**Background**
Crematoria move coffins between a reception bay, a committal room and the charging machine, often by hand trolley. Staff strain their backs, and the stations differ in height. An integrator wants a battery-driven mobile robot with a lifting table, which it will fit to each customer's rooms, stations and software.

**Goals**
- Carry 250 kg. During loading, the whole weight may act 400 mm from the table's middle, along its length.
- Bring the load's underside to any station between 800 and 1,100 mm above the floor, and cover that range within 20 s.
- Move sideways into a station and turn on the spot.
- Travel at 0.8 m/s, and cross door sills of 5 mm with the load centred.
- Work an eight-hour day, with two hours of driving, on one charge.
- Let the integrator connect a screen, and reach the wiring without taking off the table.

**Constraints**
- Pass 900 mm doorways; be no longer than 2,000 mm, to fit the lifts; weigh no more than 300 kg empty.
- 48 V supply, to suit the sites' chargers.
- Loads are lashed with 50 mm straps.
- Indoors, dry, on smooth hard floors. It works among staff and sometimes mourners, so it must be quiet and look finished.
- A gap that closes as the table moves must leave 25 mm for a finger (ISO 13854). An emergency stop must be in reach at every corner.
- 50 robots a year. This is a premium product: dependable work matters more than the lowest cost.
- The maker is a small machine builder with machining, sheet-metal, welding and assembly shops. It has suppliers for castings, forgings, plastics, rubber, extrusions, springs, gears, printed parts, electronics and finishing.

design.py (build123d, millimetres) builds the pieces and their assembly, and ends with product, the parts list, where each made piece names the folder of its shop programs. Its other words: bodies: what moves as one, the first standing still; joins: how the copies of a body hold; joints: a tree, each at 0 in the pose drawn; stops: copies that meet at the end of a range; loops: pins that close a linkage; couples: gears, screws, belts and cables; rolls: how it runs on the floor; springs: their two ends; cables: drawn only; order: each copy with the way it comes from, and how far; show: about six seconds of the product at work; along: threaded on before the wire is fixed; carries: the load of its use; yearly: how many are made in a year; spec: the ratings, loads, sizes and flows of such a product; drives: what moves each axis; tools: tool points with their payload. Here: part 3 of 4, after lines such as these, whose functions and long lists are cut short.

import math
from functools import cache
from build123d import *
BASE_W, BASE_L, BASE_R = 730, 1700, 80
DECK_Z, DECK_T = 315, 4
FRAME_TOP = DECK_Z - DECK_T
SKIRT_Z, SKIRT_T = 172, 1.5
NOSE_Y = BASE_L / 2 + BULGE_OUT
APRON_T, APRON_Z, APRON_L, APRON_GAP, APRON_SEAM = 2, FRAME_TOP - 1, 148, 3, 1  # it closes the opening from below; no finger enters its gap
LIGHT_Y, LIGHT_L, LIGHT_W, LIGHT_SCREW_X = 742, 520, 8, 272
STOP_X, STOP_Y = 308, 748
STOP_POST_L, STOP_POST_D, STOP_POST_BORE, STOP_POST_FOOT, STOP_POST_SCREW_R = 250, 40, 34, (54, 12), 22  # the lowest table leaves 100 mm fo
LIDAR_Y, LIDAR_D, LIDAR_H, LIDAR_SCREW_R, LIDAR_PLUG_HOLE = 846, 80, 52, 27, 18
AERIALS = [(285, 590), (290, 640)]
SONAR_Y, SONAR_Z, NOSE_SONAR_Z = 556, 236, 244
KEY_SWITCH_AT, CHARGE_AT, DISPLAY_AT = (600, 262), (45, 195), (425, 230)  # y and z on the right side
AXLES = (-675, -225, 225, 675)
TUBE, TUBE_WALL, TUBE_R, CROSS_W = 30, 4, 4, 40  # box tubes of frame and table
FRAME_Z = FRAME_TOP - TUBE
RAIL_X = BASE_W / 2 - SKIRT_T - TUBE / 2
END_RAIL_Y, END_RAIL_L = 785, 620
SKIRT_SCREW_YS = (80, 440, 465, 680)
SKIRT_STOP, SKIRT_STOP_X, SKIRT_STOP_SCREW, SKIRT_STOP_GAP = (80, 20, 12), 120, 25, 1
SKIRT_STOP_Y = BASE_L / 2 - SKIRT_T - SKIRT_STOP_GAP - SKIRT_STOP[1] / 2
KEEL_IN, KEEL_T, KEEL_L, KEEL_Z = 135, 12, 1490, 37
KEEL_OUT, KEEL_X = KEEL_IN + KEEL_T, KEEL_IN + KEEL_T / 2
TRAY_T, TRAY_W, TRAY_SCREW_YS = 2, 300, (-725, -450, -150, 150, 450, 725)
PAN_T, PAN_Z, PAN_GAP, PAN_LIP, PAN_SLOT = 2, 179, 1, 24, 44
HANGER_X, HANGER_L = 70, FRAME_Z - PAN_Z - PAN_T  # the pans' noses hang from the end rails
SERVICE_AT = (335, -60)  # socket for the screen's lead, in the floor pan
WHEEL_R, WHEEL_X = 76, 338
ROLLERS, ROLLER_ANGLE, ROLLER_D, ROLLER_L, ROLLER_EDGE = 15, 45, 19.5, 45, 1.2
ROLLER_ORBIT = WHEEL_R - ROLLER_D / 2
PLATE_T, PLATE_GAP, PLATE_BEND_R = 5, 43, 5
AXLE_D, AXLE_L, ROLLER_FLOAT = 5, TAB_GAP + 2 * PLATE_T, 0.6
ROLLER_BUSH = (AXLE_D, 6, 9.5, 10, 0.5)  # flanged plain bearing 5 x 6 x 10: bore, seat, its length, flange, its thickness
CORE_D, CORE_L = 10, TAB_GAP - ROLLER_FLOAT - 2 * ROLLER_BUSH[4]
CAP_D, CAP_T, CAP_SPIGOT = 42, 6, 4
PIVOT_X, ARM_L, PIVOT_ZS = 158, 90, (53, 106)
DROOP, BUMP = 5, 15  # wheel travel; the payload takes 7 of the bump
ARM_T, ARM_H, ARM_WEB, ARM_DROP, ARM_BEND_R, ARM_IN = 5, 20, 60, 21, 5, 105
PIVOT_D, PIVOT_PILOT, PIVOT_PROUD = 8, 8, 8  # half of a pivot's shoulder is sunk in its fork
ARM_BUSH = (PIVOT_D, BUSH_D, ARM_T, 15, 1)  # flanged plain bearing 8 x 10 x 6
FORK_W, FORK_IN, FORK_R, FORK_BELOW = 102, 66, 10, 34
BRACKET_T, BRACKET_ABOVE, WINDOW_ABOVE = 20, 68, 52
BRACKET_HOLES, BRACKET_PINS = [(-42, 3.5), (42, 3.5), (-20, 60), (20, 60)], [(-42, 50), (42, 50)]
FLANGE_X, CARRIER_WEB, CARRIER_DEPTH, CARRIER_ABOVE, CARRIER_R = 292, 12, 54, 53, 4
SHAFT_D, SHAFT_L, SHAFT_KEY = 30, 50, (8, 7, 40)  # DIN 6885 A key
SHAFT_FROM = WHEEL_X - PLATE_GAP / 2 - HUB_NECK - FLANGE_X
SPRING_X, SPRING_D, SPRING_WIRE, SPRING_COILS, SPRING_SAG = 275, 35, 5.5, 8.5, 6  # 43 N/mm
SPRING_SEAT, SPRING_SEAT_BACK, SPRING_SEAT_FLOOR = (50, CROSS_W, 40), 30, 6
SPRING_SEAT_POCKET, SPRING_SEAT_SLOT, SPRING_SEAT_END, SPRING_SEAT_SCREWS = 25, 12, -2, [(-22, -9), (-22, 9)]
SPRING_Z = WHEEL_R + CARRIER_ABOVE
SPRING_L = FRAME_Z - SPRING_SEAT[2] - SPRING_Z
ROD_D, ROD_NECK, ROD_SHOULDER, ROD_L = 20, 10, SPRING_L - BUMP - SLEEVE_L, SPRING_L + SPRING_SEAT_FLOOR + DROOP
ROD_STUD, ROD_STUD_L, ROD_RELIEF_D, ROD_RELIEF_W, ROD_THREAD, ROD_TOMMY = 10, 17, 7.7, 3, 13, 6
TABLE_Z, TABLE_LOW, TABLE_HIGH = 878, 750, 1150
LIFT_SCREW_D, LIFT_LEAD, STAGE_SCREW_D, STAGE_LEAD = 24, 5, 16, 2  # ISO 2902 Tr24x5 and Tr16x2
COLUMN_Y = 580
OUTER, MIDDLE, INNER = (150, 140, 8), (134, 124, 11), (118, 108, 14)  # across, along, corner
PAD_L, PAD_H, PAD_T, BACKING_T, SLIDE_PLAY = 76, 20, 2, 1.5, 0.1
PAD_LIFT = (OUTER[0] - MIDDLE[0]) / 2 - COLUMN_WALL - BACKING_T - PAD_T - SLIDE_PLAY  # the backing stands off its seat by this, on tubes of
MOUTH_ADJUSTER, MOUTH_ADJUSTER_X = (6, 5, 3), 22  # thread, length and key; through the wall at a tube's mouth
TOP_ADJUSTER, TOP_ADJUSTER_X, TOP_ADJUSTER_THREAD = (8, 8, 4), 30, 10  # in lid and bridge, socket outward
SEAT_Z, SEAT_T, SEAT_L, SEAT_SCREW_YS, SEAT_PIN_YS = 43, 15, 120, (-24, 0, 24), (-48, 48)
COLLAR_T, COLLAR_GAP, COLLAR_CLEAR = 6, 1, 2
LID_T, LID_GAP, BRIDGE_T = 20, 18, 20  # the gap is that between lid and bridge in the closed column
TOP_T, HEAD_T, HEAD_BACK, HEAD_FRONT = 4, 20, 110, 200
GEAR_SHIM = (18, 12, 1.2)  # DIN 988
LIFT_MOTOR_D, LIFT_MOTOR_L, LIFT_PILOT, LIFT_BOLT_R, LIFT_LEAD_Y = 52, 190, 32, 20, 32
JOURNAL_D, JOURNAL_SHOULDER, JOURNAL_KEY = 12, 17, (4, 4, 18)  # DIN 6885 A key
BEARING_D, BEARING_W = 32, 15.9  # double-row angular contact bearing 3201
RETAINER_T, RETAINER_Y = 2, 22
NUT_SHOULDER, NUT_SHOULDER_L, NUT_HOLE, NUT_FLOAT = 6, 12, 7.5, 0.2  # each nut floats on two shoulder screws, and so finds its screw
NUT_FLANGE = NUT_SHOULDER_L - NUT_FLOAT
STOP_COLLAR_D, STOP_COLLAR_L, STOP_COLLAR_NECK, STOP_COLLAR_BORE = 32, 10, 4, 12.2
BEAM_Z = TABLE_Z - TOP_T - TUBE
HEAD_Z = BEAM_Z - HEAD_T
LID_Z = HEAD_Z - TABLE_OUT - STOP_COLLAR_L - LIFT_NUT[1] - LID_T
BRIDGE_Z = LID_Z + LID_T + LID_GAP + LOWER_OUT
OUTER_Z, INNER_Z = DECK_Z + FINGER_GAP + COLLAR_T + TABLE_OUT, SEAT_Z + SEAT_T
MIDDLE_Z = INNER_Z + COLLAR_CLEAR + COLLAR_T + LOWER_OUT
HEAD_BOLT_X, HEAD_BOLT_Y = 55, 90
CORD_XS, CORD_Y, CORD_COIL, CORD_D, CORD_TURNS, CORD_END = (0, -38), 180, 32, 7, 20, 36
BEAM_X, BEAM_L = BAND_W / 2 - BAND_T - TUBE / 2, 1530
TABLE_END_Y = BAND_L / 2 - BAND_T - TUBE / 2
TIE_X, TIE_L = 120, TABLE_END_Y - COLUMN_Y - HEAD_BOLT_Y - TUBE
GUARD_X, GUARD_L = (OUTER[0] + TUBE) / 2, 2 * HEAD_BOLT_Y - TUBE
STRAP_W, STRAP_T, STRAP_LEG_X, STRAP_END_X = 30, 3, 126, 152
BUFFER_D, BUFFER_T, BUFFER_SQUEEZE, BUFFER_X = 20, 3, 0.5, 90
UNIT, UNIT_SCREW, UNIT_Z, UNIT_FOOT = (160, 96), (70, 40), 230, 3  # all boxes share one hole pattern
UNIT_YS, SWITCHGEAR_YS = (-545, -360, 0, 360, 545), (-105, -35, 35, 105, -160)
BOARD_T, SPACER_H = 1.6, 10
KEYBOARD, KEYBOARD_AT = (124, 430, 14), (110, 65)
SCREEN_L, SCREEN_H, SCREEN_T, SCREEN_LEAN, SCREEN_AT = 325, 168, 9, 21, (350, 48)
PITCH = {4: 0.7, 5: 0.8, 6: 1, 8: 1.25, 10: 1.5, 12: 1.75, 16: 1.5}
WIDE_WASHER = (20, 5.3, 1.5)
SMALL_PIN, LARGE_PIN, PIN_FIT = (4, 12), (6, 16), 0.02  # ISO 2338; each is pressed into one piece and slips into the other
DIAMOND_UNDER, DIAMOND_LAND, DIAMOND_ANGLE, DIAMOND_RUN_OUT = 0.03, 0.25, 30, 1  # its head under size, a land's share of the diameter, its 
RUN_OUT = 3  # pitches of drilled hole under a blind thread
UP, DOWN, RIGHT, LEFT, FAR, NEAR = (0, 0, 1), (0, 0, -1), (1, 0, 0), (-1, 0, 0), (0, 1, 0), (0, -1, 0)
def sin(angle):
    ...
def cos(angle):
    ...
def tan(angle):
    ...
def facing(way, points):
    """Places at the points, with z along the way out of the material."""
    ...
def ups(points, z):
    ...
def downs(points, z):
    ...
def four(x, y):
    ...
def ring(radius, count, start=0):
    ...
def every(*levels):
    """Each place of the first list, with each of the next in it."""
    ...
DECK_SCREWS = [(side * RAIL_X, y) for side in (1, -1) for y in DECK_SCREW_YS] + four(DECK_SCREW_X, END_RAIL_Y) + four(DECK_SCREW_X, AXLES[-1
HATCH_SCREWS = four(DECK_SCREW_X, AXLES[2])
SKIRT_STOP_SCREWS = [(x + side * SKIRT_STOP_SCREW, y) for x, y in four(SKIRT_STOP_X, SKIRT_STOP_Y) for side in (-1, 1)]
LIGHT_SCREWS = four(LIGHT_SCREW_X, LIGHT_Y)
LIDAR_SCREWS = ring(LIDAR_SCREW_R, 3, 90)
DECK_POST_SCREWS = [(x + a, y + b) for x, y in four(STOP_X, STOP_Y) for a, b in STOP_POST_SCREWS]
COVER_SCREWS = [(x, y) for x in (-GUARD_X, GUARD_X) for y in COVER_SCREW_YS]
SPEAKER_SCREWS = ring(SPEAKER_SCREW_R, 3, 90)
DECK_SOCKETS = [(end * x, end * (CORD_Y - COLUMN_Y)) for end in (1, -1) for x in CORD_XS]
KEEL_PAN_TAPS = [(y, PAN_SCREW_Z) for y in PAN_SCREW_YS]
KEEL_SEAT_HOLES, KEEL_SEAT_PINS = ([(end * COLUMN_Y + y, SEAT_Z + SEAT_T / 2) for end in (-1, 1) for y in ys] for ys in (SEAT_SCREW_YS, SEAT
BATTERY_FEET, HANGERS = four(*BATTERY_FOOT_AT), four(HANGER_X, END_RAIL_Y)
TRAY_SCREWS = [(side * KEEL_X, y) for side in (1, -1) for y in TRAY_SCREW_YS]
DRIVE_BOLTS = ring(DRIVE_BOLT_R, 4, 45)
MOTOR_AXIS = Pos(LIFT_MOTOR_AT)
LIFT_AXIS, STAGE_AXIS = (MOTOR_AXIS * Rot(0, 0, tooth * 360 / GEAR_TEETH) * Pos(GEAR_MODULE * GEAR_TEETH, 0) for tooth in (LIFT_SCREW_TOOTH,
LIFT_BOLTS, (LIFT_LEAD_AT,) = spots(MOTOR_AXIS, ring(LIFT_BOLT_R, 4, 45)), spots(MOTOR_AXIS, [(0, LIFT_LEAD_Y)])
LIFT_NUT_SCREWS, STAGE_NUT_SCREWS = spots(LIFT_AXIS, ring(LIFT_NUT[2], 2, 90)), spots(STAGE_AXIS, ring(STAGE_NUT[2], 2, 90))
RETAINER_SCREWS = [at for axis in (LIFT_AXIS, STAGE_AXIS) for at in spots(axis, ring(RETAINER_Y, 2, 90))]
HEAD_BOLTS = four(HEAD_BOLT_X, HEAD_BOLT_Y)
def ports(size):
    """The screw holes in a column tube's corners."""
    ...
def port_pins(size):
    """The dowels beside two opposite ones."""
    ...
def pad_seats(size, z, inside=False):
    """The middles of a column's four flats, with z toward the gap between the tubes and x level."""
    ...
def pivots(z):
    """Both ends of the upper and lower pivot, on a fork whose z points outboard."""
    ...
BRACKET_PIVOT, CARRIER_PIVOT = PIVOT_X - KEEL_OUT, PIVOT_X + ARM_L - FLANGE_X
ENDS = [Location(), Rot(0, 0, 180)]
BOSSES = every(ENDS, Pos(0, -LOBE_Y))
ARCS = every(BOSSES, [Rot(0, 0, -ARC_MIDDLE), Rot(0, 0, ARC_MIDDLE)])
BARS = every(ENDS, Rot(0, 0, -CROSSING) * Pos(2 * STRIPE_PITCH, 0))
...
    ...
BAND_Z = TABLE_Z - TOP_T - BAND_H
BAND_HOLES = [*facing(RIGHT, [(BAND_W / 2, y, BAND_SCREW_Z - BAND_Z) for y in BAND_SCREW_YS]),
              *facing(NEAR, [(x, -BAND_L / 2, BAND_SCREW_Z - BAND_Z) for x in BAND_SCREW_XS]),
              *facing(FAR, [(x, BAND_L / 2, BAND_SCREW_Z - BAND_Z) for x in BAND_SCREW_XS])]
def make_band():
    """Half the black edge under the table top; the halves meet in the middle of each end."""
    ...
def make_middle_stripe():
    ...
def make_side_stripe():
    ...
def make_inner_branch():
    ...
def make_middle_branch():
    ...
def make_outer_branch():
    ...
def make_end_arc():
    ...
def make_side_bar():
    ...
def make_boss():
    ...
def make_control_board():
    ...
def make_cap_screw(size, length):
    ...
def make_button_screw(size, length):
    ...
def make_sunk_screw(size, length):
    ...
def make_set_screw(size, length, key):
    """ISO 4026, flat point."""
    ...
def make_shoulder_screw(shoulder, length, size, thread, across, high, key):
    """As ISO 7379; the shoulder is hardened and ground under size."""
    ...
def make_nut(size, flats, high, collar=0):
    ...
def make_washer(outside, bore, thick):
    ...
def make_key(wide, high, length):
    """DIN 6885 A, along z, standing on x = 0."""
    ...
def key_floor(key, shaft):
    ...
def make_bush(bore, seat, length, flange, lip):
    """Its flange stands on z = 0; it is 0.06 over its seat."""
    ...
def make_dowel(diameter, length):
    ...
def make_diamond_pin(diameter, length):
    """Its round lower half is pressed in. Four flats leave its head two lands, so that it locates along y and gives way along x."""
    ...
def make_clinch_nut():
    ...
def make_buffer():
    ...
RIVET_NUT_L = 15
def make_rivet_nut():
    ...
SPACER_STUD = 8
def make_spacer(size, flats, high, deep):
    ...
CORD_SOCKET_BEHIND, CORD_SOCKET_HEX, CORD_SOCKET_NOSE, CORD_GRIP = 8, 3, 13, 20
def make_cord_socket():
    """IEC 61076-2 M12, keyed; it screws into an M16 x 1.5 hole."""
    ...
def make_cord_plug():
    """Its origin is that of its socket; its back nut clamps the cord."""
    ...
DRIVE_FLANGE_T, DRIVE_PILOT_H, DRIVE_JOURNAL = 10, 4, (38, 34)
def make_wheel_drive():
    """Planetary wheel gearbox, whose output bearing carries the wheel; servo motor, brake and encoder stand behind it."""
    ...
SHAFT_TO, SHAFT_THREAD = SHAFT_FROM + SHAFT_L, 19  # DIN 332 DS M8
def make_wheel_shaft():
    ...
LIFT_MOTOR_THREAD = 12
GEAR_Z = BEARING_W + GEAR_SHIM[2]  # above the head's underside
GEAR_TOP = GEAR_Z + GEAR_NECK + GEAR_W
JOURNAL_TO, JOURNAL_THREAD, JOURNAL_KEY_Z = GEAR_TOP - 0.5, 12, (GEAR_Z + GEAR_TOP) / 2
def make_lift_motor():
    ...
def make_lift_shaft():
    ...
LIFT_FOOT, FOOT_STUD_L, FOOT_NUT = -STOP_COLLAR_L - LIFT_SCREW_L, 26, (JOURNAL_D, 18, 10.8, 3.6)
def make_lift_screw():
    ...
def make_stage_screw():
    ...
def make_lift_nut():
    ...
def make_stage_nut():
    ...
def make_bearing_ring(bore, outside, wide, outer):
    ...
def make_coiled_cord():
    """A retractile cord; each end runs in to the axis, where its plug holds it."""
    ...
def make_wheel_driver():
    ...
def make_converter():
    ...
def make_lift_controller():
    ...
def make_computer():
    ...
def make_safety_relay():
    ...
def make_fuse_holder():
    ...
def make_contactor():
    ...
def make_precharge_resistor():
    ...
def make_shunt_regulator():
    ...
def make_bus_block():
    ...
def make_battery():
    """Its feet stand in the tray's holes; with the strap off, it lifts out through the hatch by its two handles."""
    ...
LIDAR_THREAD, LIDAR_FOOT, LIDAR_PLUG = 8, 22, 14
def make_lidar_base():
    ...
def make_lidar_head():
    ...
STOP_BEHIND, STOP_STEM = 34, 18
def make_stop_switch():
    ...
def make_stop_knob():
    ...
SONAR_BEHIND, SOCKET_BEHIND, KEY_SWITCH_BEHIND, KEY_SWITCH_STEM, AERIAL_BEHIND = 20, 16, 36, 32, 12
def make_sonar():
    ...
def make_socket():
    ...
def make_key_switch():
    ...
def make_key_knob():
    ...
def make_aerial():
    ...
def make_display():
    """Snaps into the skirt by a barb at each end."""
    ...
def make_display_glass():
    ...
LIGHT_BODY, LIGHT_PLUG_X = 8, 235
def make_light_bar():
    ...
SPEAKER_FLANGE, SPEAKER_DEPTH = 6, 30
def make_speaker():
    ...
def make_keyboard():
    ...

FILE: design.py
@cache
def make_screen():
    """A portable screen, leaning on its folded cover."""
    top = (-SCREEN_H * sin(SCREEN_LEAN), SCREEN_H * cos(SCREEN_LEAN))
    back = (top[0] - SCREEN_T * cos(SCREEN_LEAN), top[1] - SCREEN_T * sin(SCREEN_LEAN))
    heel, floor = -SCREEN_T / cos(SCREEN_LEAN), 2.5
    with BuildPart() as screen:
        with BuildSketch(Plane.XZ):
            Polygon((0, 0), top, back, (back[0] - 8, 0), align=None)
            Polygon((heel - floor * tan(SCREEN_LEAN), floor), (heel - 130 * sin(SCREEN_LEAN), 130 * cos(SCREEN_LEAN)), (back[0] - 5, floor), align=None, mode=Mode.SUBTRACT)
        extrude(amount=SCREEN_L / 2, both=True)
        with BuildSketch(Plane((top[0] / 2, 0, top[1] / 2), x_dir=FAR, z_dir=(cos(SCREEN_LEAN), 0, sin(SCREEN_LEAN)))):
            Rectangle(SCREEN_L - 16, SCREEN_H - 20)
        extrude(amount=-0.6, mode=Mode.SUBTRACT)
    return screen.part


# ================================================================ places
ACROSS = Plane.YZ.location  # x along the robot, y up, z outboard
SIDES = ENDS
KEELS = every(SIDES, Pos(KEEL_IN, 0, 0) * ACROSS)
CORNERS = every(SIDES, [Pos(0, y, 0) for y in AXLES])
HANDS = [1 if y < 0 else -1 for _ in SIDES for y in AXLES]  # the rollers on the floor form a diamond
BRACKETS = every(CORNERS, Pos(KEEL_OUT, 0, WHEEL_R) * ACROSS)
CARRIERS = every(CORNERS, Pos(FLANGE_X, 0, WHEEL_R) * ACROSS)
ARMS = every(CORNERS, [Pos(PIVOT_X, 0, PIVOT_ZS[0]), Pos(PIVOT_X, 0, PIVOT_ZS[1]) * Rot(180, 0, 0)])
SPRINGS = every(CORNERS, Pos(SPRING_X, 0, SPRING_Z))
SPRING_SEATS = every(SPRINGS, Pos(0, 0, SPRING_L))
SHAFTS = every(CARRIERS, Rot(0, 0, -90))
WHEELS = every(SHAFTS, Pos(0, 0, WHEEL_X - FLANGE_X))
WHEEL_SIDES = [Pos(0, 0, PLATE_GAP / 2), Rot(180, 0, 0) * Pos(0, 0, PLATE_GAP / 2)]
ROLLER_PLACES = [wheel * Rot(0, 0, k * 360 / ROLLERS) * Pos(ROLLER_ORBIT, 0, 0) * Rot(-hand * ROLLER_ANGLE, 0, 0)
                 for wheel, hand in zip(WHEELS, HANDS) for k in range(ROLLERS)]
COLUMNS = every(ENDS, Pos(0, -COLUMN_Y, 0))
HEADS = every(COLUMNS, Pos(0, 0, HEAD_Z))
JOURNALS = every(HEADS, [LIFT_AXIS, STAGE_AXIS, MOTOR_AXIS])  # with odd tooth counts, a tooth meets a gap
LIFT_SCREWS, STAGE_SCREWS, LIFT_MOTORS, BEARINGS = (every(HEADS, axes) for axes in (LIFT_AXIS, STAGE_AXIS, MOTOR_AXIS, [LIFT_AXIS, STAGE_AXIS]))
BRIDGES, LIDS, SEATS = (every(COLUMNS, Pos(0, 0, z)) for z in (BRIDGE_Z, LID_Z, SEAT_Z))
APRONS = every(COLUMNS, ENDS, Pos(0, 0, FRAME_Z + APRON_T) * Rot(180, 0, 0))
TOP_PADS = every(COLUMNS, pad_seats(INNER, LID_Z + LID_T - PAD_H / 2) + pad_seats(MIDDLE, BRIDGE_Z + BRIDGE_T - PAD_H / 2), Pos(0, 0, PAD_LIFT))
MOUTH_PADS = every(COLUMNS, pad_seats(MIDDLE, MIDDLE_Z + PAD_H / 2, inside=True) + pad_seats(OUTER, OUTER_Z + PAD_H / 2, inside=True), Pos(0, 0, PAD_LIFT))
PADS = TOP_PADS + MOUTH_PADS
TUBE_JOINTS = [ups(port_pins(INNER), INNER_Z), *[downs(port_pins(size), z) for size, z in ((INNER, LID_Z), (MIDDLE, BRIDGE_Z), (OUTER, HEAD_Z))]]
CORDS = [Pos(x, y, DECK_Z + CORD_END) for x, y in DECK_SOCKETS]
CORD_SOCKETS = ups(DECK_SOCKETS, DECK_Z) + downs(DECK_SOCKETS, HEAD_Z)
RUNGS = [Pos(0, y, BEAM_Z) for y in (-COLUMN_Y - HEAD_BOLT_Y, HEAD_BOLT_Y - COLUMN_Y, 0, COLUMN_Y - HEAD_BOLT_Y, COLUMN_Y + HEAD_BOLT_Y)]
LIDARS = every(ENDS, Pos(0, -LIDAR_Y, DECK_Z))
STOPS = [Pos(x, y, DECK_Z + STOP_POST_L) for x, y in four(STOP_X, STOP_Y)]
SONARS = every(ENDS, [Pos(BASE_W / 2, -SONAR_Y, SONAR_Z) * ACROSS, *facing(NEAR, [(0, -NOSE_Y, NOSE_SONAR_Z)]), *facing(LEFT, [(-BASE_W / 2, -SONAR_Y, SONAR_Z)])])
KEY_SWITCH, CHARGE_SOCKET, DISPLAY = (Pos(BASE_W / 2, *at) * ACROSS for at in (KEY_SWITCH_AT, CHARGE_AT, DISPLAY_AT))
SERVICE_SOCKET = Pos(*SERVICE_AT, PAN_Z) * Rot(180, 0, 0)
BATTERY_PLACE, SCREEN = Pos(0, 0, KEEL_Z), Pos(*SCREEN_AT, DECK_Z)


def on_keel(side, y):
    return KEELS[side] * Pos(y, UNIT_Z, KEEL_T)


DRIVERS = [on_keel(side, y) for side in (0, 1) for y in (UNIT_YS[1], UNIT_YS[3])]
SWITCHGEAR = FUSE, FIRST_CONTACTOR, SECOND_CONTACTOR, BUS, RESISTOR = [on_keel(0, y) for y in SWITCHGEAR_YS]
LIFT_CONTROLLER, COMPUTER, CONVERTER, SAFETY_RELAY = on_keel(0, UNIT_YS[4]), on_keel(1, 0), on_keel(1, UNIT_YS[4]), on_keel(1, UNIT_YS[0])
SHUNT, BOARD_SEAT = on_keel(1, SWITCHGEAR_YS[3]), on_keel(0, UNIT_YS[0])
BOARD = BOARD_SEAT * Pos(0, 0, SPACER_H)
BOXES = DRIVERS + [LIFT_CONTROLLER, COMPUTER, CONVERTER, SAFETY_RELAY]
PIVOT_SCREW = (PIVOT_D, PIVOT_PILOT + PIVOT_PROUD, 6, 11, 13, 5.5, 4)
AXLE_SCREW = (AXLE_D, AXLE_L, 4, 7, 8, 3, 2.5)  # the nut is drawn tight against the shoulder, so it cannot pinch the roller
NUT_SCREW = (NUT_SHOULDER, NUT_SHOULDER_L, 5, 9.5, 10, 4.5, 3)
BOARD_SPACER, HANGER = (4, 7, SPACER_H, 8), (5, 8, HANGER_L, 12)
TABLE_WASHER = (16, 8.4, 1.6)


def pinned(places, pairs, pin):
    """The dowels and the diamond pins of these pairs of holes, each half in the face that it is pressed into; x runs from the one to the other."""
    upright = lambda hole, pair: Plane(hole.position, pair[1].position - pair[0].position, Plane(hole).z_dir).location
    return [every(places, [upright(pair[k], pair) for pair in pairs], Pos(0, 0, -pin[1] / 2)) for k in (0, 1)]


BRACKET_DOWELS, BRACKET_DIAMONDS = pinned(BRACKETS, [downs(BRACKET_PINS, 0)], LARGE_PIN)
SEAT_DOWELS, SEAT_DIAMONDS = pinned(SEATS, [SEAT_PINS[:2], SEAT_PINS[2:]], LARGE_PIN)
TUBE_DOWELS, TUBE_DIAMONDS = pinned(COLUMNS, TUBE_JOINTS, SMALL_PIN)


if __name__ == "__main__":
    assembly = Compound(children=[
        *[at * make_keel_plate() for at in KEELS],  # Keel plate
        Pos(0, 0, KEEL_Z - TRAY_T) * make_belly_tray(),  # Belly tray-1
        *[at * make_button_screw(5, 12) for at in downs(TRAY_SCREWS, KEEL_Z - TRAY_T)],  # Tray screw
        *[Pos(0, y, FRAME_Z) * make_cross_tube() for y in AXLES],  # Cross tube
        *[at * make_side_rail() for at in every(SIDES, Pos(RAIL_X, 0, FRAME_Z) * Rot(0, 0, 90))],  # Side rail
        *[at * make_end_rail() for at in every(ENDS, Pos(0, -END_RAIL_Y, FRAME_Z))],  # End rail
        *[at * make_cap_screw(6, 16) for at in every(KEELS, KEEL_TOP_TAPS, Pos(0, 0, TUBE_WALL))],  # Keel bolt

        *[at * make_floor_pan() for at in every(SIDES, Pos(0, 0, PAN_Z))],  # Floor pan
        *[at * make_button_screw(5, 12) for at in every(KEELS, ups(KEEL_PAN_TAPS, KEEL_T + PAN_T))],  # Pan screw
        *[at * make_clinch_nut() for at in every(SIDES, facing(LEFT, [(PAN_SIDE - PAN_T, y, z) for y, z in PAN_CLINCHES]))],  # Clinch nut
        *[at * make_spacer(*HANGER) for at in downs(HANGERS, FRAME_Z)],  # Hanger
        *[at * make_button_screw(5, 12) for at in downs(HANGERS, PAN_Z)],  # Hanger screw
        Rot(0, 0, 180) * make_near_skirt(),  # Near skirt-1
        Location() * make_far_skirt(),  # Far skirt-1
        *[at * make_button_screw(4, 8) for at in every(SIDES, facing(RIGHT, [(BASE_W / 2, end * y, SKIRT_SCREW_Z) for end in (1, -1) for y in SKIRT_SCREW_YS]))],  # Skirt screw
        *[at * make_button_screw(4, 8) for at in every(SIDES, facing(RIGHT, [(BASE_W / 2, y, z) for y, z in PAN_CLINCHES]))],  # Flange screw
        Pos(0, 0, FRAME_TOP) * make_deck(),  # Deck-1
        *[Pos(x, y, FRAME_TOP) * make_skirt_stop() for x, y in four(SKIRT_STOP_X, SKIRT_STOP_Y)],  # Skirt stop
        *[at * make_sunk_screw(4, 10) for at in ups(SKIRT_STOP_SCREWS, DECK_Z)],  # Block screw
        Pos(0, 0, FRAME_TOP) * make_hatch(),  # Hatch-1
        *[at * make_sunk_screw(4, 10) for at in ups(DECK_SCREWS + HATCH_SCREWS, DECK_Z)],  # Deck screw

        *[at * make_pivot_bracket() for at in BRACKETS],  # Pivot bracket
        *[at * make_cap_screw(5, 30) for at in every(BRACKETS, ups(BRACKET_HOLES, BRACKET_T))],  # Bracket screw
        *[at * make_dowel(*LARGE_PIN) for at in BRACKET_DOWELS],  # Bracket dowel
        *[at * make_diamond_pin(*LARGE_PIN) for at in BRACKET_DIAMONDS],  # Bracket diamond pin
        *[at * make_suspension_arm() for at in ARMS],  # Suspension arm
        *[at * make_bush(*ARM_BUSH) for at in every(ARMS, ARM_BUSHES, Pos(0, 0, -ARM_T) * Rot(180, 0, 0))],  # Arm bush
        *[at * make_shoulder_screw(*PIVOT_SCREW) for at in every(BRACKETS, pivots(BRACKET_PIVOT), Pos(0, 0, PIVOT_PROUD))],  # Inner pivot
        *[at * make_shoulder_screw(*PIVOT_SCREW) for at in every(CARRIERS, pivots(CARRIER_PIVOT), Pos(0, 0, PIVOT_PROUD))],  # Outer pivot
        *[at * make_wheel_carrier() for at in CARRIERS],  # Wheel carrier
        *[at * make_spring() for at in SPRINGS],  # Spring
        *[at * make_spring_seat() for at in SPRING_SEATS],  # Spring seat
        *[at * make_cap_screw(5, 16) for at in every(SPRING_SEATS, ups(SPRING_SEAT_SCREWS, SPRING_SEAT[2] + TUBE_WALL))],  # Spring seat screw
        *[at * make_bump_sleeve() for at in every(SPRINGS, Pos(0, 0, ROD_SHOULDER))],  # Bump sleeve
        *[at * make_spring_rod() for at in SPRINGS],  # Spring rod
        *[at * make_washer(*WIDE_WASHER) for at in every(SPRINGS, Pos(0, 0, ROD_L))],  # Rod washer
        *[at * make_button_screw(5, 12) for at in every(SPRINGS, Pos(0, 0, ROD_L + WIDE_WASHER[2]))],  # Rod screw
        *[at * make_wheel_drive() for at in CARRIERS],  # Wheel drive
        *[at * make_cap_screw(5, 16) for at in every(CARRIERS, ups(DRIVE_BOLTS, CARRIER_WEB - CARRIER_SINK))],  # Drive screw
        *[at * make_wheel_shaft() for at in SHAFTS],  # Wheel shaft
        *[at * make_key(*SHAFT_KEY) for at in every(SHAFTS, Pos(key_floor(SHAFT_KEY, SHAFT_D), 0, SHAFT_FROM + SHAFT_L / 2))],  # Wheel key
        *[at * make_hub() for at in WHEELS],  # Hub
        *[at * make_hub_cap() for at in every(WHEELS, Pos(0, 0, HUB_TO))],  # Hub cap
        *[at * make_sunk_screw(8, 30) for at in every(WHEELS, Pos(0, 0, HUB_TO + CAP_T))],  # Cap screw
        *[at * make_dowel(*SMALL_PIN) for at in every(WHEELS, HUB_PINS, Pos(0, 0, -HUB_PIN_DEPTH))],  # Hub dowel
        *[at * make_right_wheel_plate() for at in every([wheel for wheel, hand in zip(WHEELS, HANDS) if hand > 0], WHEEL_SIDES)],  # Right wheel plate
        *[at * make_left_wheel_plate() for at in every([wheel for wheel, hand in zip(WHEELS, HANDS) if hand < 0], WHEEL_SIDES)],  # Left wheel plate
        *[at * make_button_screw(4, 12) for at in every(WHEELS, HUB_TAPS, Pos(0, 0, PLATE_T))],  # Hub screw
        *[at * make_roller_tread() for at in ROLLER_PLACES],  # Roller tread
        *[at * make_roller_core() for at in ROLLER_PLACES],  # Roller core
        *[at * make_bush(*ROLLER_BUSH) for at in every(ROLLER_PLACES, [Rot(turn, 0, 0) * Pos(0, 0, CORE_L / 2) for turn in (0, 180)])],  # Roller bush
        *[at * make_shoulder_screw(*AXLE_SCREW) for at in every(ROLLER_PLACES, Rot(180, 0, 0) * Pos(0, 0, AXLE_L / 2))],  # Roller axle
        *[at * make_nut(4, 7, 3.2, 1.8) for at in every(ROLLER_PLACES, Pos(0, 0, AXLE_L / 2))],  # Axle nut

        *[at * make_column_seat() for at in SEATS],  # Column seat
        *[at * make_button_screw(6, 25) for at in every(KEELS, ups(KEEL_SEAT_HOLES, KEEL_T))],  # Seat screw
        *[at * make_dowel(*LARGE_PIN) for at in SEAT_DOWELS],  # Seat dowel
        *[at * make_diamond_pin(*LARGE_PIN) for at in SEAT_DIAMONDS],  # Seat diamond pin
        *[at * make_dowel(*SMALL_PIN) for at in TUBE_DOWELS],  # Tube dowel
        *[at * make_diamond_pin(*SMALL_PIN) for at in TUBE_DIAMONDS],  # Tube diamond pin
        *[at * make_inner_tube() for at in every(COLUMNS, Pos(0, 0, INNER_Z))],  # Inner tube
        *[at * make_cap_screw(5, 30) for at in every(SEATS, downs(ports(INNER), 0))],  # Foot screw
        *[at * make_lid() for at in LIDS],  # Lid
        *[at * make_cap_screw(5, 35) for at in every(LIDS, ups(ports(INNER), LID_T))],  # Lid screw
        *[at * make_lift_nut() for at in every(LIDS, LIFT_AXIS, Pos(0, 0, LID_T))],  # Lift nut
        *[at * make_stage_nut() for at in every(BRIDGES, STAGE_AXIS, Pos(0, 0, -NUT_FLANGE))],  # Stage nut
        *[at * make_shoulder_screw(*NUT_SCREW) for at in every(LIDS, ups(LIFT_NUT_SCREWS, LID_T + NUT_SHOULDER_L)) + every(BRIDGES, downs(STAGE_NUT_SCREWS, -NUT_SHOULDER_L))],  # Nut screw
        *[at * make_pad_backing() for at in PADS],  # Pad backing
        *[at * make_glide_pad() for at in every(PADS, Pos(0, 0, BACKING_T))],  # Glide pad
        *[at * make_set_screw(*TOP_ADJUSTER) for at in every(TOP_PADS, ups(PAD_KEY_WAYS, 0))],  # Top adjuster
        *[at * make_set_screw(*MOUTH_ADJUSTER) for at in every(MOUTH_PADS, facing(DOWN, pair(MOUTH_ADJUSTER_X, -MOUTH_ADJUSTER[1])))],  # Mouth adjuster
        *[at * make_middle_tube() for at in every(COLUMNS, Pos(0, 0, MIDDLE_Z))],  # Middle tube
        *[at * make_middle_collar() for at in every(COLUMNS, Pos(0, 0, MIDDLE_Z - COLLAR_T))],  # Middle collar
        *[at * make_bridge() for at in BRIDGES],  # Bridge
        *[at * make_cap_screw(5, 35) for at in every(BRIDGES, ups(ports(MIDDLE), BRIDGE_T))],  # Bridge screw
        *[at * make_lift_screw() for at in LIFT_SCREWS],  # Lift screw
        *[at * make_stop_collar() for at in every(LIFT_SCREWS, ups([(0, 0)], -STOP_COLLAR_L) + downs([(0, 0)], LIFT_FOOT))],  # Stop collar
        *[at * make_nut(*FOOT_NUT) for at in every(LIFT_SCREWS, downs([(0, 0)], LIFT_FOOT - STOP_COLLAR_L))],  # Collar nut
        *[at * make_stage_screw() for at in STAGE_SCREWS],  # Stage screw
        *[at * make_washer(*GEAR_SHIM) for at in every(STAGE_SCREWS, Pos(0, 0, -GEAR_SHIM[2]))],  # Bearing shim
        *[at * make_outer_tube() for at in every(COLUMNS, Pos(0, 0, OUTER_Z))],  # Outer tube
        *[at * make_outer_collar() for at in every(COLUMNS, Pos(0, 0, OUTER_Z - COLLAR_T))],  # Outer collar
        *[at * make_sunk_screw(4, 16) for at in every(COLUMNS, downs(ports(MIDDLE), MIDDLE_Z - COLLAR_T) + downs(ports(OUTER), OUTER_Z - COLLAR_T))],  # Collar screw
        *[at * make_column_head() for at in HEADS],  # Column head
        *[at * make_cap_screw(5, 35) for at in every(HEADS, ups(ports(OUTER), HEAD_T))],  # Head screw
        *[at * make_bearing_ring(JOURNAL_D, BEARING_D, BEARING_W, True) for at in BEARINGS],  # Bearing outer ring
        *[at * make_bearing_ring(JOURNAL_D, BEARING_D, BEARING_W, False) for at in BEARINGS],  # Bearing inner ring
        *[at * make_bearing_retainer() for at in every(BEARINGS, Pos(0, 0, -RETAINER_T))],  # Bearing retainer
        *[at * make_button_screw(4, 10) for at in every(HEADS, downs(RETAINER_SCREWS, -RETAINER_T))],  # Retainer screw
        *[at * make_lift_motor() for at in LIFT_MOTORS],  # Lift motor
        *[at * make_lift_shaft() for at in LIFT_MOTORS],  # Lift shaft
        *[at * make_cap_screw(5, 30) for at in every(HEADS, ups(LIFT_BOLTS, HEAD_T))],  # Motor screw
        *[at * make_key(*JOURNAL_KEY) for at in every(JOURNALS, Pos(key_floor(JOURNAL_KEY, JOURNAL_D), 0, JOURNAL_KEY_Z))],  # Gear key
        *[at * make_washer(*GEAR_SHIM) for at in every(JOURNALS, Pos(0, 0, BEARING_W))],  # Gear shim
        *[at * make_lift_gear() for at in every(JOURNALS, Pos(0, 0, GEAR_Z))],  # Lift gear
        *[at * make_washer(*WIDE_WASHER) for at in every(JOURNALS, Pos(0, 0, GEAR_TOP))],  # Gear washer
        *[at * make_button_screw(5, 12) for at in every(JOURNALS, Pos(0, 0, GEAR_TOP + WIDE_WASHER[2]))],  # Gear screw
        *[at * make_column_apron() for at in APRONS],  # Column apron
        *[at * make_button_screw(5, 12) for at in every(KEELS, KEEL_APRON_TAPS, Pos(0, 0, APRON_T))],  # Apron screw
        *[at * make_cord_socket() for at in CORD_SOCKETS],  # Cord socket
        *[at * make_cord_plug() for at in CORD_SOCKETS],  # Cord plug
        *[at * make_coiled_cord() for at in CORDS],  # Coiled cord

        Pos(0, 0, TABLE_Z - TOP_T) * make_table_top(),  # Table top-1
        *[at * make_table_beam() for at in every(SIDES, Pos(BEAM_X, 0, BEAM_Z) * Rot(0, 0, 90))],  # Table beam
        *[at * make_table_rung() for at in RUNGS],  # Table rung
        *[at * make_table_end() for at in every(ENDS, Pos(0, -TABLE_END_Y, BEAM_Z))],  # Table end
        *[Pos(x, y, BEAM_Z) * Rot(0, 0, 90) * make_table_tie() for x, y in four(TIE_X, TABLE_END_Y - (TUBE + TIE_L) / 2)],  # Table tie
        *[at * make_gear_guard() for at in every(COLUMNS, [Pos(x, 0, BEAM_Z) * Rot(0, 0, 90) for x in (-GUARD_X, GUARD_X)])],  # Gear guard
        *[at * make_head_cover() for at in every(COLUMNS, Pos(0, 0, TABLE_Z - TOP_T))],  # Head cover
        *[at * make_sunk_screw(4, 10) for at in every(COLUMNS, ups(COVER_SCREWS, TABLE_Z))],  # Cover screw
        *[at * make_rivet_nut() for at in every(HEADS, ups(HEAD_BOLTS, HEAD_T))],  # Rivet nut
        *[at * make_washer(*TABLE_WASHER) for at in every(HEADS, downs(HEAD_BOLTS, 0))],  # Table washer
        *[at * make_cap_screw(8, 35) for at in every(HEADS, downs(HEAD_BOLTS, -TABLE_WASHER[2]))],  # Table bolt
        *[at * make_band() for at in every(SIDES, Pos(0, 0, BAND_Z))],  # Band
        *[at * make_button_screw(4, 8) for at in every(SIDES, Pos(0, 0, BAND_Z), BAND_HOLES)],  # Band screw
        Pos(0, 0, TABLE_Z) * make_middle_stripe(),  # Middle stripe-1
        *[at * make_side_stripe() for at in every(ENDS, Pos(0, 0, TABLE_Z))],  # Side stripe
        *[at * make_inner_branch() for at in every(ENDS, Pos(0, 0, TABLE_Z))],  # Inner branch
        *[at * make_middle_branch() for at in every(ENDS, Pos(0, 0, TABLE_Z))],  # Middle branch
        *[at * make_outer_branch() for at in every(ENDS, Pos(0, 0, TABLE_Z))],  # Outer branch
        *[at * make_end_arc() for at in every(ARCS, Pos(0, 0, TABLE_Z))],  # End arc
        *[at * make_side_bar() for at in every(BARS, Pos(0, 0, TABLE_Z))],  # Side bar
        *[at * make_button_screw(5, 12) for at in downs(TOP_SCREWS, TABLE_Z - TOP_T)],  # Stripe screw
        *[at * make_boss() for at in every(BOSSES, Pos(0, 0, TABLE_Z))],  # Boss

        BATTERY_PLACE * make_battery(),  # Battery-1
        Pos(0, 0, FRAME_Z) * make_battery_strap(),  # Battery strap-1
        *[Pos(at) * make_buffer() for at in pair(BUFFER_X, FRAME_Z - STRAP_DROP)],  # Strap buffer
        *[at * make_cap_screw(6, 16) for at in every(KEELS, KEEL_STRAP_TAP, Pos(0, 0, STRAP_T))],  # Strap screw
        *[at * make_wheel_driver() for at in DRIVERS],  # Wheel driver
        LIFT_CONTROLLER * make_lift_controller(),  # Lift controller-1
        COMPUTER * make_computer(),  # Computer-1
        CONVERTER * make_converter(),  # Converter-1
        SAFETY_RELAY * make_safety_relay(),  # Safety relay-1
        FUSE * make_fuse_holder(),  # Fuse holder-1
        *[at * make_contactor() for at in (FIRST_CONTACTOR, SECOND_CONTACTOR)],  # Contactor
        RESISTOR * make_precharge_resistor(),  # Precharge resistor-1
        BUS * make_bus_block(),  # Bus block-1
        SHUNT * make_shunt_regulator(),  # Shunt regulator-1
        *[at * make_cap_screw(4, 12) for at in every(BOXES, ups(four(*UNIT_SCREW), UNIT_FOOT))],  # Box screw
        *[at * make_cap_screw(4, 12) for at in every(SWITCHGEAR + [SHUNT], ups([(0, -UNIT_SCREW[1]), (0, UNIT_SCREW[1])], UNIT_FOOT))],  # Switchgear screw
        *[at * make_spacer(*BOARD_SPACER) for at in every(BOARD_SEAT, ups(four(*UNIT_SCREW), 0))],  # Board spacer
        BOARD * make_control_board(),  # Control board-1
        *[at * make_button_screw(4, 8) for at in every(BOARD, ups(four(*UNIT_SCREW), BOARD_T))],  # Board screw
        *[at * make_lidar_base() for at in LIDARS],  # Lidar base
        *[at * make_lidar_head() for at in every(LIDARS, Pos(0, 0, LIDAR_FOOT))],  # Lidar head
        *[at * make_button_screw(4, 10) for at in every(LIDARS, downs(LIDAR_SCREWS, -DECK_T))],  # Lidar screw
        *[Pos(x, y, DECK_Z) * make_stop_post() for x, y in four(STOP_X, STOP_Y)],  # Stop post
        *[at * make_button_screw(4, 10) for at in downs(DECK_POST_SCREWS, FRAME_TOP)],  # Post screw
        *[at * make_stop_switch() for at in STOPS],  # Stop switch
        *[at * make_stop_knob() for at in every(STOPS, Pos(0, 0, STOP_STEM))],  # Stop knob
        *[at * make_nut(22, 25, 4) for at in every(STOPS, Rot(180, 0, 0) * Pos(0, 0, DECK_T)) + every(KEY_SWITCH, Rot(180, 0, 0) * Pos(0, 0, SKIRT_T))],  # Panel nut
        *[at * make_light_bar() for at in every(ENDS, Pos(0, -LIGHT_Y, FRAME_TOP))],  # Light bar
        *[at * make_button_screw(4, 12) for at in downs(LIGHT_SCREWS, FRAME_TOP - LIGHT_BODY)],  # Light screw
        Pos(0, 0, FRAME_TOP) * make_speaker(),  # Speaker-1
        *[at * make_sunk_screw(4, 10) for at in ups(SPEAKER_SCREWS, DECK_Z)],  # Speaker screw
        *[at * make_aerial() for at in ups(AERIALS, DECK_Z)],  # Aerial
        *[at * make_nut(6, 10, 3) for at in downs(AERIALS, FRAME_TOP)],  # Aerial nut
        *[at * make_sonar() for at in SONARS],  # Sonar
        CHARGE_SOCKET * make_socket(),  # Charge socket-1
        SERVICE_SOCKET * make_socket(),  # Service socket-1
        *[at * make_nut(12, 14, 3) for at in every(SONARS + [CHARGE_SOCKET], Rot(180, 0, 0) * Pos(0, 0, SKIRT_T)) + every(SERVICE_SOCKET, Rot(180, 0, 0) * Pos(0, 0, PAN_T))],  # Sensor nut
        KEY_SWITCH * make_key_switch(),  # Key switch-1
        KEY_SWITCH * Pos(0, 0, KEY_SWITCH_STEM) * make_key_knob(),  # Key knob-1
        DISPLAY * make_display(),  # Display-1
        DISPLAY * Pos(0, 0, 1.5) * make_display_glass(),  # Display glass-1
        Pos(*KEYBOARD_AT, DECK_Z) * make_keyboard(),  # Keyboard-1
        SCREEN * make_screen(),  # Screen-1
    ])


# ================================================================ product
def made(name, material, finish, **more):
    return {name: {"folder": name.lower().replace(" ", "_"), "material": material, "finish": finish, **more}}


def thread(size, start, end, male=False, pitch=None):
    return {"male": male, "d": size, "pitch": pitch or PITCH[size], "from": list(start), "to": list(end)}


def taps(size, points, top, depth):
    return [thread(size, (x, y, top), (x, y, top - depth)) for x, y in points]


def unit(name, grams, finish, material="aluminium", threads=()):
    return {"bought": name, "grams": grams, "finish": finish, "material": material, **({"threads": list(threads)} if threads else {})}


def stem(size, length, pitch):
    return [thread(size, (0, 0, 0), (0, 0, -length), True, pitch)]


def shoulder_screw(sizes, kind, grams):
    shoulder, length, size, threaded = sizes[:4]
    return unit(f"shoulder screw {shoulder}x{length:g} M{size}, {kind}", grams, "steel", "steel", [thread(size, (0, 0, -length), (0, 0, -length - threaded), True)])


def diamond_pin(pin, grams):
    return unit(f"diamond locating pin {pin[0]}x{pin[1]}, head {pin[0] - DIAMOND_UNDER:g}, hardened and ground", grams, "steel", "steel")


def spacer(sizes, grams, metal):
    size, _, high, deep = sizes
    return unit(f"hexagon spacer M{size}x{high:g}, male and female", grams, metal, metal, stem(size, SPACER_STUD, None) + taps(size, [(0, 0)], high, deep))


ALU, ALU_SHEET, ALU_PROFILE, STEEL, SHEET, ACETAL = "aluminium 6061-T6", "aluminium 5052-H32", "aluminium 6063-T6", "mild steel S235", "steel DC01", "acetal (POM)"
BLACK, DECK_BLACK, SILVER, WHITE, GREY, ANODISED = "black paint", "#2c2b2e paint", "#dcdedc paint", "#f6f3ee paint", "#8e918f paint", "#eceef0 anodised aluminium"
WHEEL_DRIVE = "servo wheel drive 48 V 400 W 10 A, planetary gearbox 25:1 with output bearing for 3500 N of wheel load, brake 24 V 9 W, encoder 1024 lines"
LIFT_MOTOR = "brushless gear motor 48 V 300 W 300 rpm 9.5 N m, Hall sensors, wrap-spring brake and limit switches"

LIFT_SPINDLE, STAGE_SPINDLE = (f"rolled lead screw Tr{size}x{pitch} of C45 with greased bronze flange nut, self-locking, ends machined to order"
                               for size, pitch in ((LIFT_SCREW_D, LIFT_LEAD), (STAGE_SCREW_D, STAGE_LEAD)))
BEARING = "double-row angular contact ball bearing 3201-2RS"
LIDAR = "lidar 360 degrees 30 m, 5 V 2.5 W"
STOP_BUTTON = "emergency stop button 22 mm, two normally closed contacts 24 V 3 A"
KEY_SELECTOR = "key switch 22 mm, four positions: brake release, off, on, and reset with spring return; contacts 60 V 1 A"
BATTERY_METER = "battery display 12 V 0.5 W, snap-in"
PLATE_STEEL = "structural steel S500MC"
CARRIER_ROD_THREAD = thread(ROD_STUD, *[(0, y, SPRING_X - FLANGE_X) for y in (CARRIER_ABOVE, FORK_IN / 2)])
ROD_STUD_THREAD = thread(ROD_STUD, (0, 0, -ROD_RELIEF_W), (0, 0, -ROD_STUD_L), True)

PIECES = {
    **made("Keel plate", ALU, "aluminium"), **made("Belly tray", SHEET, BLACK), **made("Floor pan", SHEET, BLACK),
    **made("Cross tube", STEEL, BLACK), **made("Side rail", STEEL, BLACK), **made("End rail", STEEL, BLACK),
    **made("Near skirt", SHEET, SILVER), **made("Far skirt", SHEET, SILVER), **made("Deck", ALU_SHEET, DECK_BLACK), **made("Hatch", ALU_SHEET, DECK_BLACK),
    **made("Skirt stop", ALU, "aluminium"), **made("Stop post", ALU, DECK_BLACK), **made("Battery strap", STEEL, "zinc steel"), **made("Spring seat", ALU, "aluminium"),
    **made("Pivot bracket", ALU, "aluminium"), **made("Wheel carrier", ALU, "aluminium", threads=[CARRIER_ROD_THREAD]), **made("Suspension arm", STEEL, "zinc steel"),
    **made("Spring rod", "free-cutting steel 11SMnPb30", "zinc steel", threads=[ROD_STUD_THREAD]),
    **made("Spring", "spring steel", "blackened steel"), **made("Bump sleeve", "TPU", "#c89a30 plastic"),
    **made("Hub", ALU, "aluminium"), **made("Hub cap", ALU, "aluminium"),
    **made("Right wheel plate", PLATE_STEEL, "zinc steel"), **made("Left wheel plate", PLATE_STEEL, "zinc steel"),
    **made("Roller tread", "TPU", "#b4b2ae plastic"), **made("Roller core", ALU, "grey paint"),
    **made("Column seat", ALU, "aluminium"), **made("Lid", ALU, "aluminium"), **made("Column head", ALU, "aluminium"),
    **made("Inner tube", ALU_PROFILE, ANODISED), **made("Middle tube", ALU_PROFILE, ANODISED), **made("Outer tube", ALU_PROFILE, ANODISED),
    **made("Bridge", ALU, "aluminium"), **made("Glide pad", ACETAL, "white plastic"), **made("Pad backing", "stainless steel 304", "stainless steel"),
    **made("Middle collar", ACETAL, "white plastic"), **made("Outer collar", ACETAL, "white plastic"),
    **made("Column apron", SHEET, WHITE), **made("Stop collar", "steel C45", "blackened steel"),
    **made("Bearing retainer", "stainless steel 304", "stainless steel"), **made("Lift gear", "steel C45", "blackened steel"),
    **made("Table top", ALU_SHEET, WHITE), **made("Head cover", ALU_SHEET, WHITE), **made("Table beam", ALU_PROFILE, WHITE), **made("Table rung", ALU_PROFILE, WHITE), **made("Table end", ALU_PROFILE, WHITE),
    **made("Table tie", ALU_PROFILE, WHITE), **made("Gear guard", ALU_PROFILE, WHITE), **made("Band", ALU_SHEET, BLACK), **made("Boss", ALU, GREY),
    **made("Middle stripe", ALU_SHEET, GREY), **made("Side stripe", ALU_SHEET, GREY), **made("End arc", ALU_SHEET, GREY), **made("Side bar", ALU_SHEET, GREY),
    **made("Inner branch", ALU_SHEET, GREY), **made("Middle branch", ALU_SHEET, GREY), **made("Outer branch", ALU_SHEET, GREY),
    **made("Control board", "FR4", "green plastic"),
    **{name: {"bought": standard} for standard, names in {
        "ISO7380 M4x8": ["Skirt screw", "Flange screw", "Band screw", "Board screw"], "ISO7380 M4x10": ["Retainer screw", "Lidar screw", "Post screw"],
        "ISO7380 M4x12": ["Light screw", "Hub screw"], "ISO7380 M6x25": ["Seat screw"],
        "ISO7380 M5x12": ["Tray screw", "Pan screw", "Hanger screw", "Gear screw", "Stripe screw", "Rod screw", "Apron screw"],
        "ISO4762 M4x12": ["Box screw", "Switchgear screw"], "ISO4762 M5x16": ["Drive screw", "Spring seat screw"],
        "ISO4762 M5x30": ["Bracket screw", "Foot screw", "Motor screw"], "ISO4762 M5x35": ["Lid screw", "Bridge screw", "Head screw"],
        "ISO4762 M6x16": ["Keel bolt", "Strap screw"], "ISO4762 M8x35": ["Table bolt"], "ISO10642 M4x16": ["Collar screw"], "ISO10642 M8x30": ["Cap screw"],
        "ISO4026 M6x5": ["Mouth adjuster"], "ISO4026 M8x8": ["Top adjuster"], "ISO7040 M12": ["Collar nut"],
        "ISO2338 4x12": ["Hub dowel", "Tube dowel"], "ISO2338 6x16": ["Bracket dowel", "Seat dowel"],
        "ISO7089 M8": ["Table washer"], "ISO10511 M4": ["Axle nut"], "ISO4035 M6x0.75": ["Aerial nut"], "CLINCH M4": ["Clinch nut"], "FOOT 20x3": ["Strap buffer"],
    }.items() for name in names},
    **{name: {"bought": "ISO10642 M4x10", "finish": "blackened steel"} for name in ("Deck screw", "Block screw", "Speaker screw", "Cover screw")},
    **{name: shoulder_screw(PIVOT_SCREW, "ISO 7379", 13) for name in ("Inner pivot", "Outer pivot")},
    "Roller axle": shoulder_screw(AXLE_SCREW, "low head, hardened and ground", 10),
    "Nut screw": shoulder_screw(NUT_SCREW, "hardened and ground", 6),
    "Bracket diamond pin": diamond_pin(LARGE_PIN, 2.8), "Seat diamond pin": diamond_pin(LARGE_PIN, 2.8), "Tube diamond pin": diamond_pin(SMALL_PIN, 0.9),
    "Arm bush": unit("flanged polymer plain bearing 8x10x6", 0.3, "dark grey plastic", "plastic"),
    "Roller bush": unit("flanged polymer plain bearing 5x6x10, self-lubricating", 0.2, "dark grey plastic", "plastic"),
    "Wheel key": unit("parallel key DIN 6885 A 8x7x40", 17, "steel", "steel"),
    "Gear key": unit("parallel key DIN 6885 A 4x4x18", 2, "steel", "steel"),
    **{name: unit("wide washer 5.3x20x1.5", 3, "zinc steel", "steel") for name in ("Gear washer", "Rod washer")},
    **{name: unit("supporting washer DIN 988 12x18x1.2", 1.3, "steel", "steel") for name in ("Gear shim", "Bearing shim")},
    "Rivet nut": unit("flush rivet nut M8", 5, "zinc steel", "steel", taps(8, [(0, 0)], RIVET_NUT_L, RIVET_NUT_L)),
    "Board spacer": spacer(BOARD_SPACER, 3, "brass"), "Hanger": spacer(HANGER, 43, "steel"),
    "Panel nut": unit("panel nut M22x1", 4, "zinc steel", "steel", [thread(22, (0, 0, 0), (0, 0, 4), pitch=1)]),
    "Sensor nut": unit("panel nut M12x1", 1.3, "zinc steel", "steel", [thread(12, (0, 0, 0), (0, 0, 3), pitch=1)]),
    "Wheel drive": unit(WHEEL_DRIVE, 3000, "#23283a paint", threads=taps(5, DRIVE_BOLTS, 0, DRIVE_FLANGE_T)),
    "Wheel shaft": unit(WHEEL_DRIVE, 640, "steel", "steel", taps(8, [(0, 0)], SHAFT_TO, SHAFT_THREAD)),
    "Lift motor": unit(LIFT_MOTOR, 1800, BLACK, "steel", taps(5, ring(LIFT_BOLT_R, 4, 45), 0, LIFT_MOTOR_THREAD)),
    "Lift shaft": unit(LIFT_MOTOR, 100, "steel", "steel", taps(5, [(0, 0)], JOURNAL_TO, JOURNAL_THREAD)),
    "Lift screw": unit(LIFT_SPINDLE, 1400, "steel", "steel", taps(5, [(0, 0)], JOURNAL_TO, JOURNAL_THREAD)
                       + [thread(JOURNAL_D, (0, 0, LIFT_FOOT - FOOT_STUD_L), (0, 0, LIFT_FOOT - RUN_OUT * PITCH[JOURNAL_D]), True)]),
    "Stage screw": unit(STAGE_SPINDLE, 330, "steel", "steel", taps(5, [(0, 0)], JOURNAL_TO, JOURNAL_THREAD)),
    "Lift nut": unit(LIFT_SPINDLE, 260, "brass", "bronze"), "Stage nut": unit(STAGE_SPINDLE, 150, "brass", "bronze"),
    "Bearing outer ring": unit(BEARING, 40, "steel", "steel"), "Bearing inner ring": unit(BEARING, 18, "steel", "steel"),
    "Coiled cord": unit("coiled polyurethane cord 7 mm, 4 x 1 mm2 for power or 8 x 0.25 mm2 for signals", 130, "black rubber", "rubber"),
    "Cord socket": unit("panel socket M12 with leads, 63 V 16 A for power or 8 poles for signals", 15, "chrome", "brass",
                        stem(16, CORD_SOCKET_BEHIND, None) + [thread(12, (0, 0, CORD_SOCKET_NOSE), (0, 0, CORD_SOCKET_HEX), True, 1)]),
    "Cord plug": unit("cable plug M12 with cord clamp, 63 V 16 A for power or 8 poles for signals", 15, "black plastic", "plastic",
                      [thread(12, (0, 0, CORD_SOCKET_HEX), (0, 0, CORD_SOCKET_NOSE + 1), pitch=1)]),
    "Battery": unit("LiFePO4 battery 48 V 40 Ah, 150 A and 250 A for 10 s, with two handles, protection board, key input, data port and thermistors", 25000, "#28457a paint", "steel"),
    "Wheel driver": unit("two-channel servo driver 48 V 2 x 25 A peak, CAN, two-channel safe torque off, 24 V input for logic and brakes, brake release input", 750, "dark grey paint"),
    "Lift controller": unit("two-column lift controller 48 V 2 x 12 A peak, CAN, Hall inputs, two-channel safe torque off", 650, "dark grey paint"),
    "Computer": unit("fanless navigation computer 24 V 30 W with inertial sensor, CAN and wireless link", 850, "aluminium"),
    "Converter": unit("DC-DC converter 48 V to 24 V 240 W", 650, "aluminium"),
    "Safety relay": unit("safety relay 24 V 3 W in a plug-in case: two channels with cross-short detection, guided contacts 6 A, instant and 0.6 s delayed, "
                         "contactor monitoring, monitored reset", 500, "#e0b81e plastic", "plastic"),
    "Fuse holder": unit("fuse holder with slow fuses 80 V 160 A and 20 A", 160, "black plastic", "plastic"),
    "Contactor": unit("DC contactor 48 V 200 A with mirror contact, coil 24 V 4 W", 450, "black plastic", "plastic"),
    "Precharge resistor": unit("aluminium-housed resistor 10 ohm 50 W with thermal fuse", 90, "aluminium"),
    "Shunt regulator": unit("shunt regulator with brake resistor, cuts in at 60 V, 1.5 ohm, 2400 W peak, 100 W on a heat sink", 400, "aluminium"),
    "Bus block": unit("distribution block 250 A with fused outlets", 450, "grey plastic", "plastic"),
    "Lidar base": unit(LIDAR, 130, "#3a3a3a paint", threads=[thread(4, (x, y, 0), (x, y, LIDAR_THREAD)) for x, y in LIDAR_SCREWS]),
    "Lidar head": unit(LIDAR, 70, "black plastic", "plastic"),
    "Stop switch": unit(STOP_BUTTON, 45, "chrome", "steel", stem(22, 14, 1)), "Stop knob": unit(STOP_BUTTON, 25, "#d81e2c paint"),
    "Key switch": unit(KEY_SELECTOR, 120, "chrome", "steel", stem(22, 14, 1)), "Key knob": unit(KEY_SELECTOR, 10, "black plastic", "plastic"),
    "Display": unit(BATTERY_METER, 70, "dark grey plastic", "plastic"), "Display glass": unit(BATTERY_METER, 12, "#a9bab4 plastic", "glass"),
    "Light bar": unit("LED light bar 24 V 4 W", 130, "#b9b2ff plastic"),
    "Speaker": unit("flush speaker 8 ohm 5 W, with M4 brass inserts", 320, "#46434a plastic", "plastic", taps(4, SPEAKER_SCREWS, 0, SPEAKER_FLANGE)),
    "Aerial": unit("rod aerial 2.4 and 5 GHz with bulkhead socket", 18, "black plastic", "plastic", stem(6, AERIAL_BEHIND, 0.75)),
    "Sonar": unit("ultrasonic sensor M12, 24 V 0.5 W, bus type", 15, "dark grey plastic", "plastic", stem(12, SONAR_BEHIND, 1)),
    "Charge socket": unit("charging socket M12, 60 V 12 A, with two pilot pins that the plug bridges", 15, "dark grey plastic", "brass", stem(12, SOCKET_BEHIND, 1)),
    "Service socket": unit("service socket M12, video and 5 V", 15, "dark grey plastic", "brass", stem(12, SOCKET_BEHIND, 1)),
    "Keyboard": unit("wireless keyboard with its own cells", 480, "#3c3e40 plastic", "plastic"),
    "Screen": unit("portable screen 5 V 7 W with folding cover", 750, "#26242a plastic", "plastic"),
}


def share(name, count, index=0):
    """The index-th lot of count copies of a piece."""
    return [f"{name}-{index * count + k + 1}" for k in range(count)]


def lot(index, counts):
    return [copy for name, count in counts.items() for copy in share(name, count, index)]


def pin_pair(of, index):
    """A dowel and its diamond pin, which is pressed in with its lands square to the line between the two."""
    return lot(index, {f"{of} dowel": 1, f"{of} diamond pin": 1})


def point(place, *at):
    return [round(value, 3) for value in (place * Pos(*at or (0, 0, 0))).position]


def way(place, direction=UP):
    return [round(value, 5) for value in (place * Pos(direction)).position - place.position]


def put(copies, direction=None, travel=0):
    copies = [copies] if isinstance(copies, str) else copies
    return {"put": copies, **({"from": list(direction), "travel": travel} if direction else {})}


def back(direction):
    return [-value for value in direction]


def pressed(copies, into):
    return [[copy, into, "press"] for copy in copies]


def hinge(name, on, moves, at, axis, **more):
    return {"name": name, "type": "hinge", "on": on, "moves": moves, "at": at, "axis": axis, **more}


bodies, joins, joints, stops, loops, couples, springs, drives, tyres = {"frame": []}, [], [], [], [], [], [], [], []

# ---------------------------------------------------------------- running gear
SWING = [-round(math.degrees(math.asin(DROOP / ARM_L)), 2), round(math.degrees(math.asin(BUMP / ARM_L)), 2)]
WHEEL_RATED, WHEEL_PEAK, WHEEL_SPEED = 28, 66, 720  # 1.27 N m x 25 x 0.9 at 3000 rpm; the peak is the gearbox's
# Every screw of the running gear and of the lift drive is set with thread-locker, which has no piece here
# The pivots are drawn up to 4 N m, which the seats under their shoulders bear.
corner_steps, wheel_steps = [], []
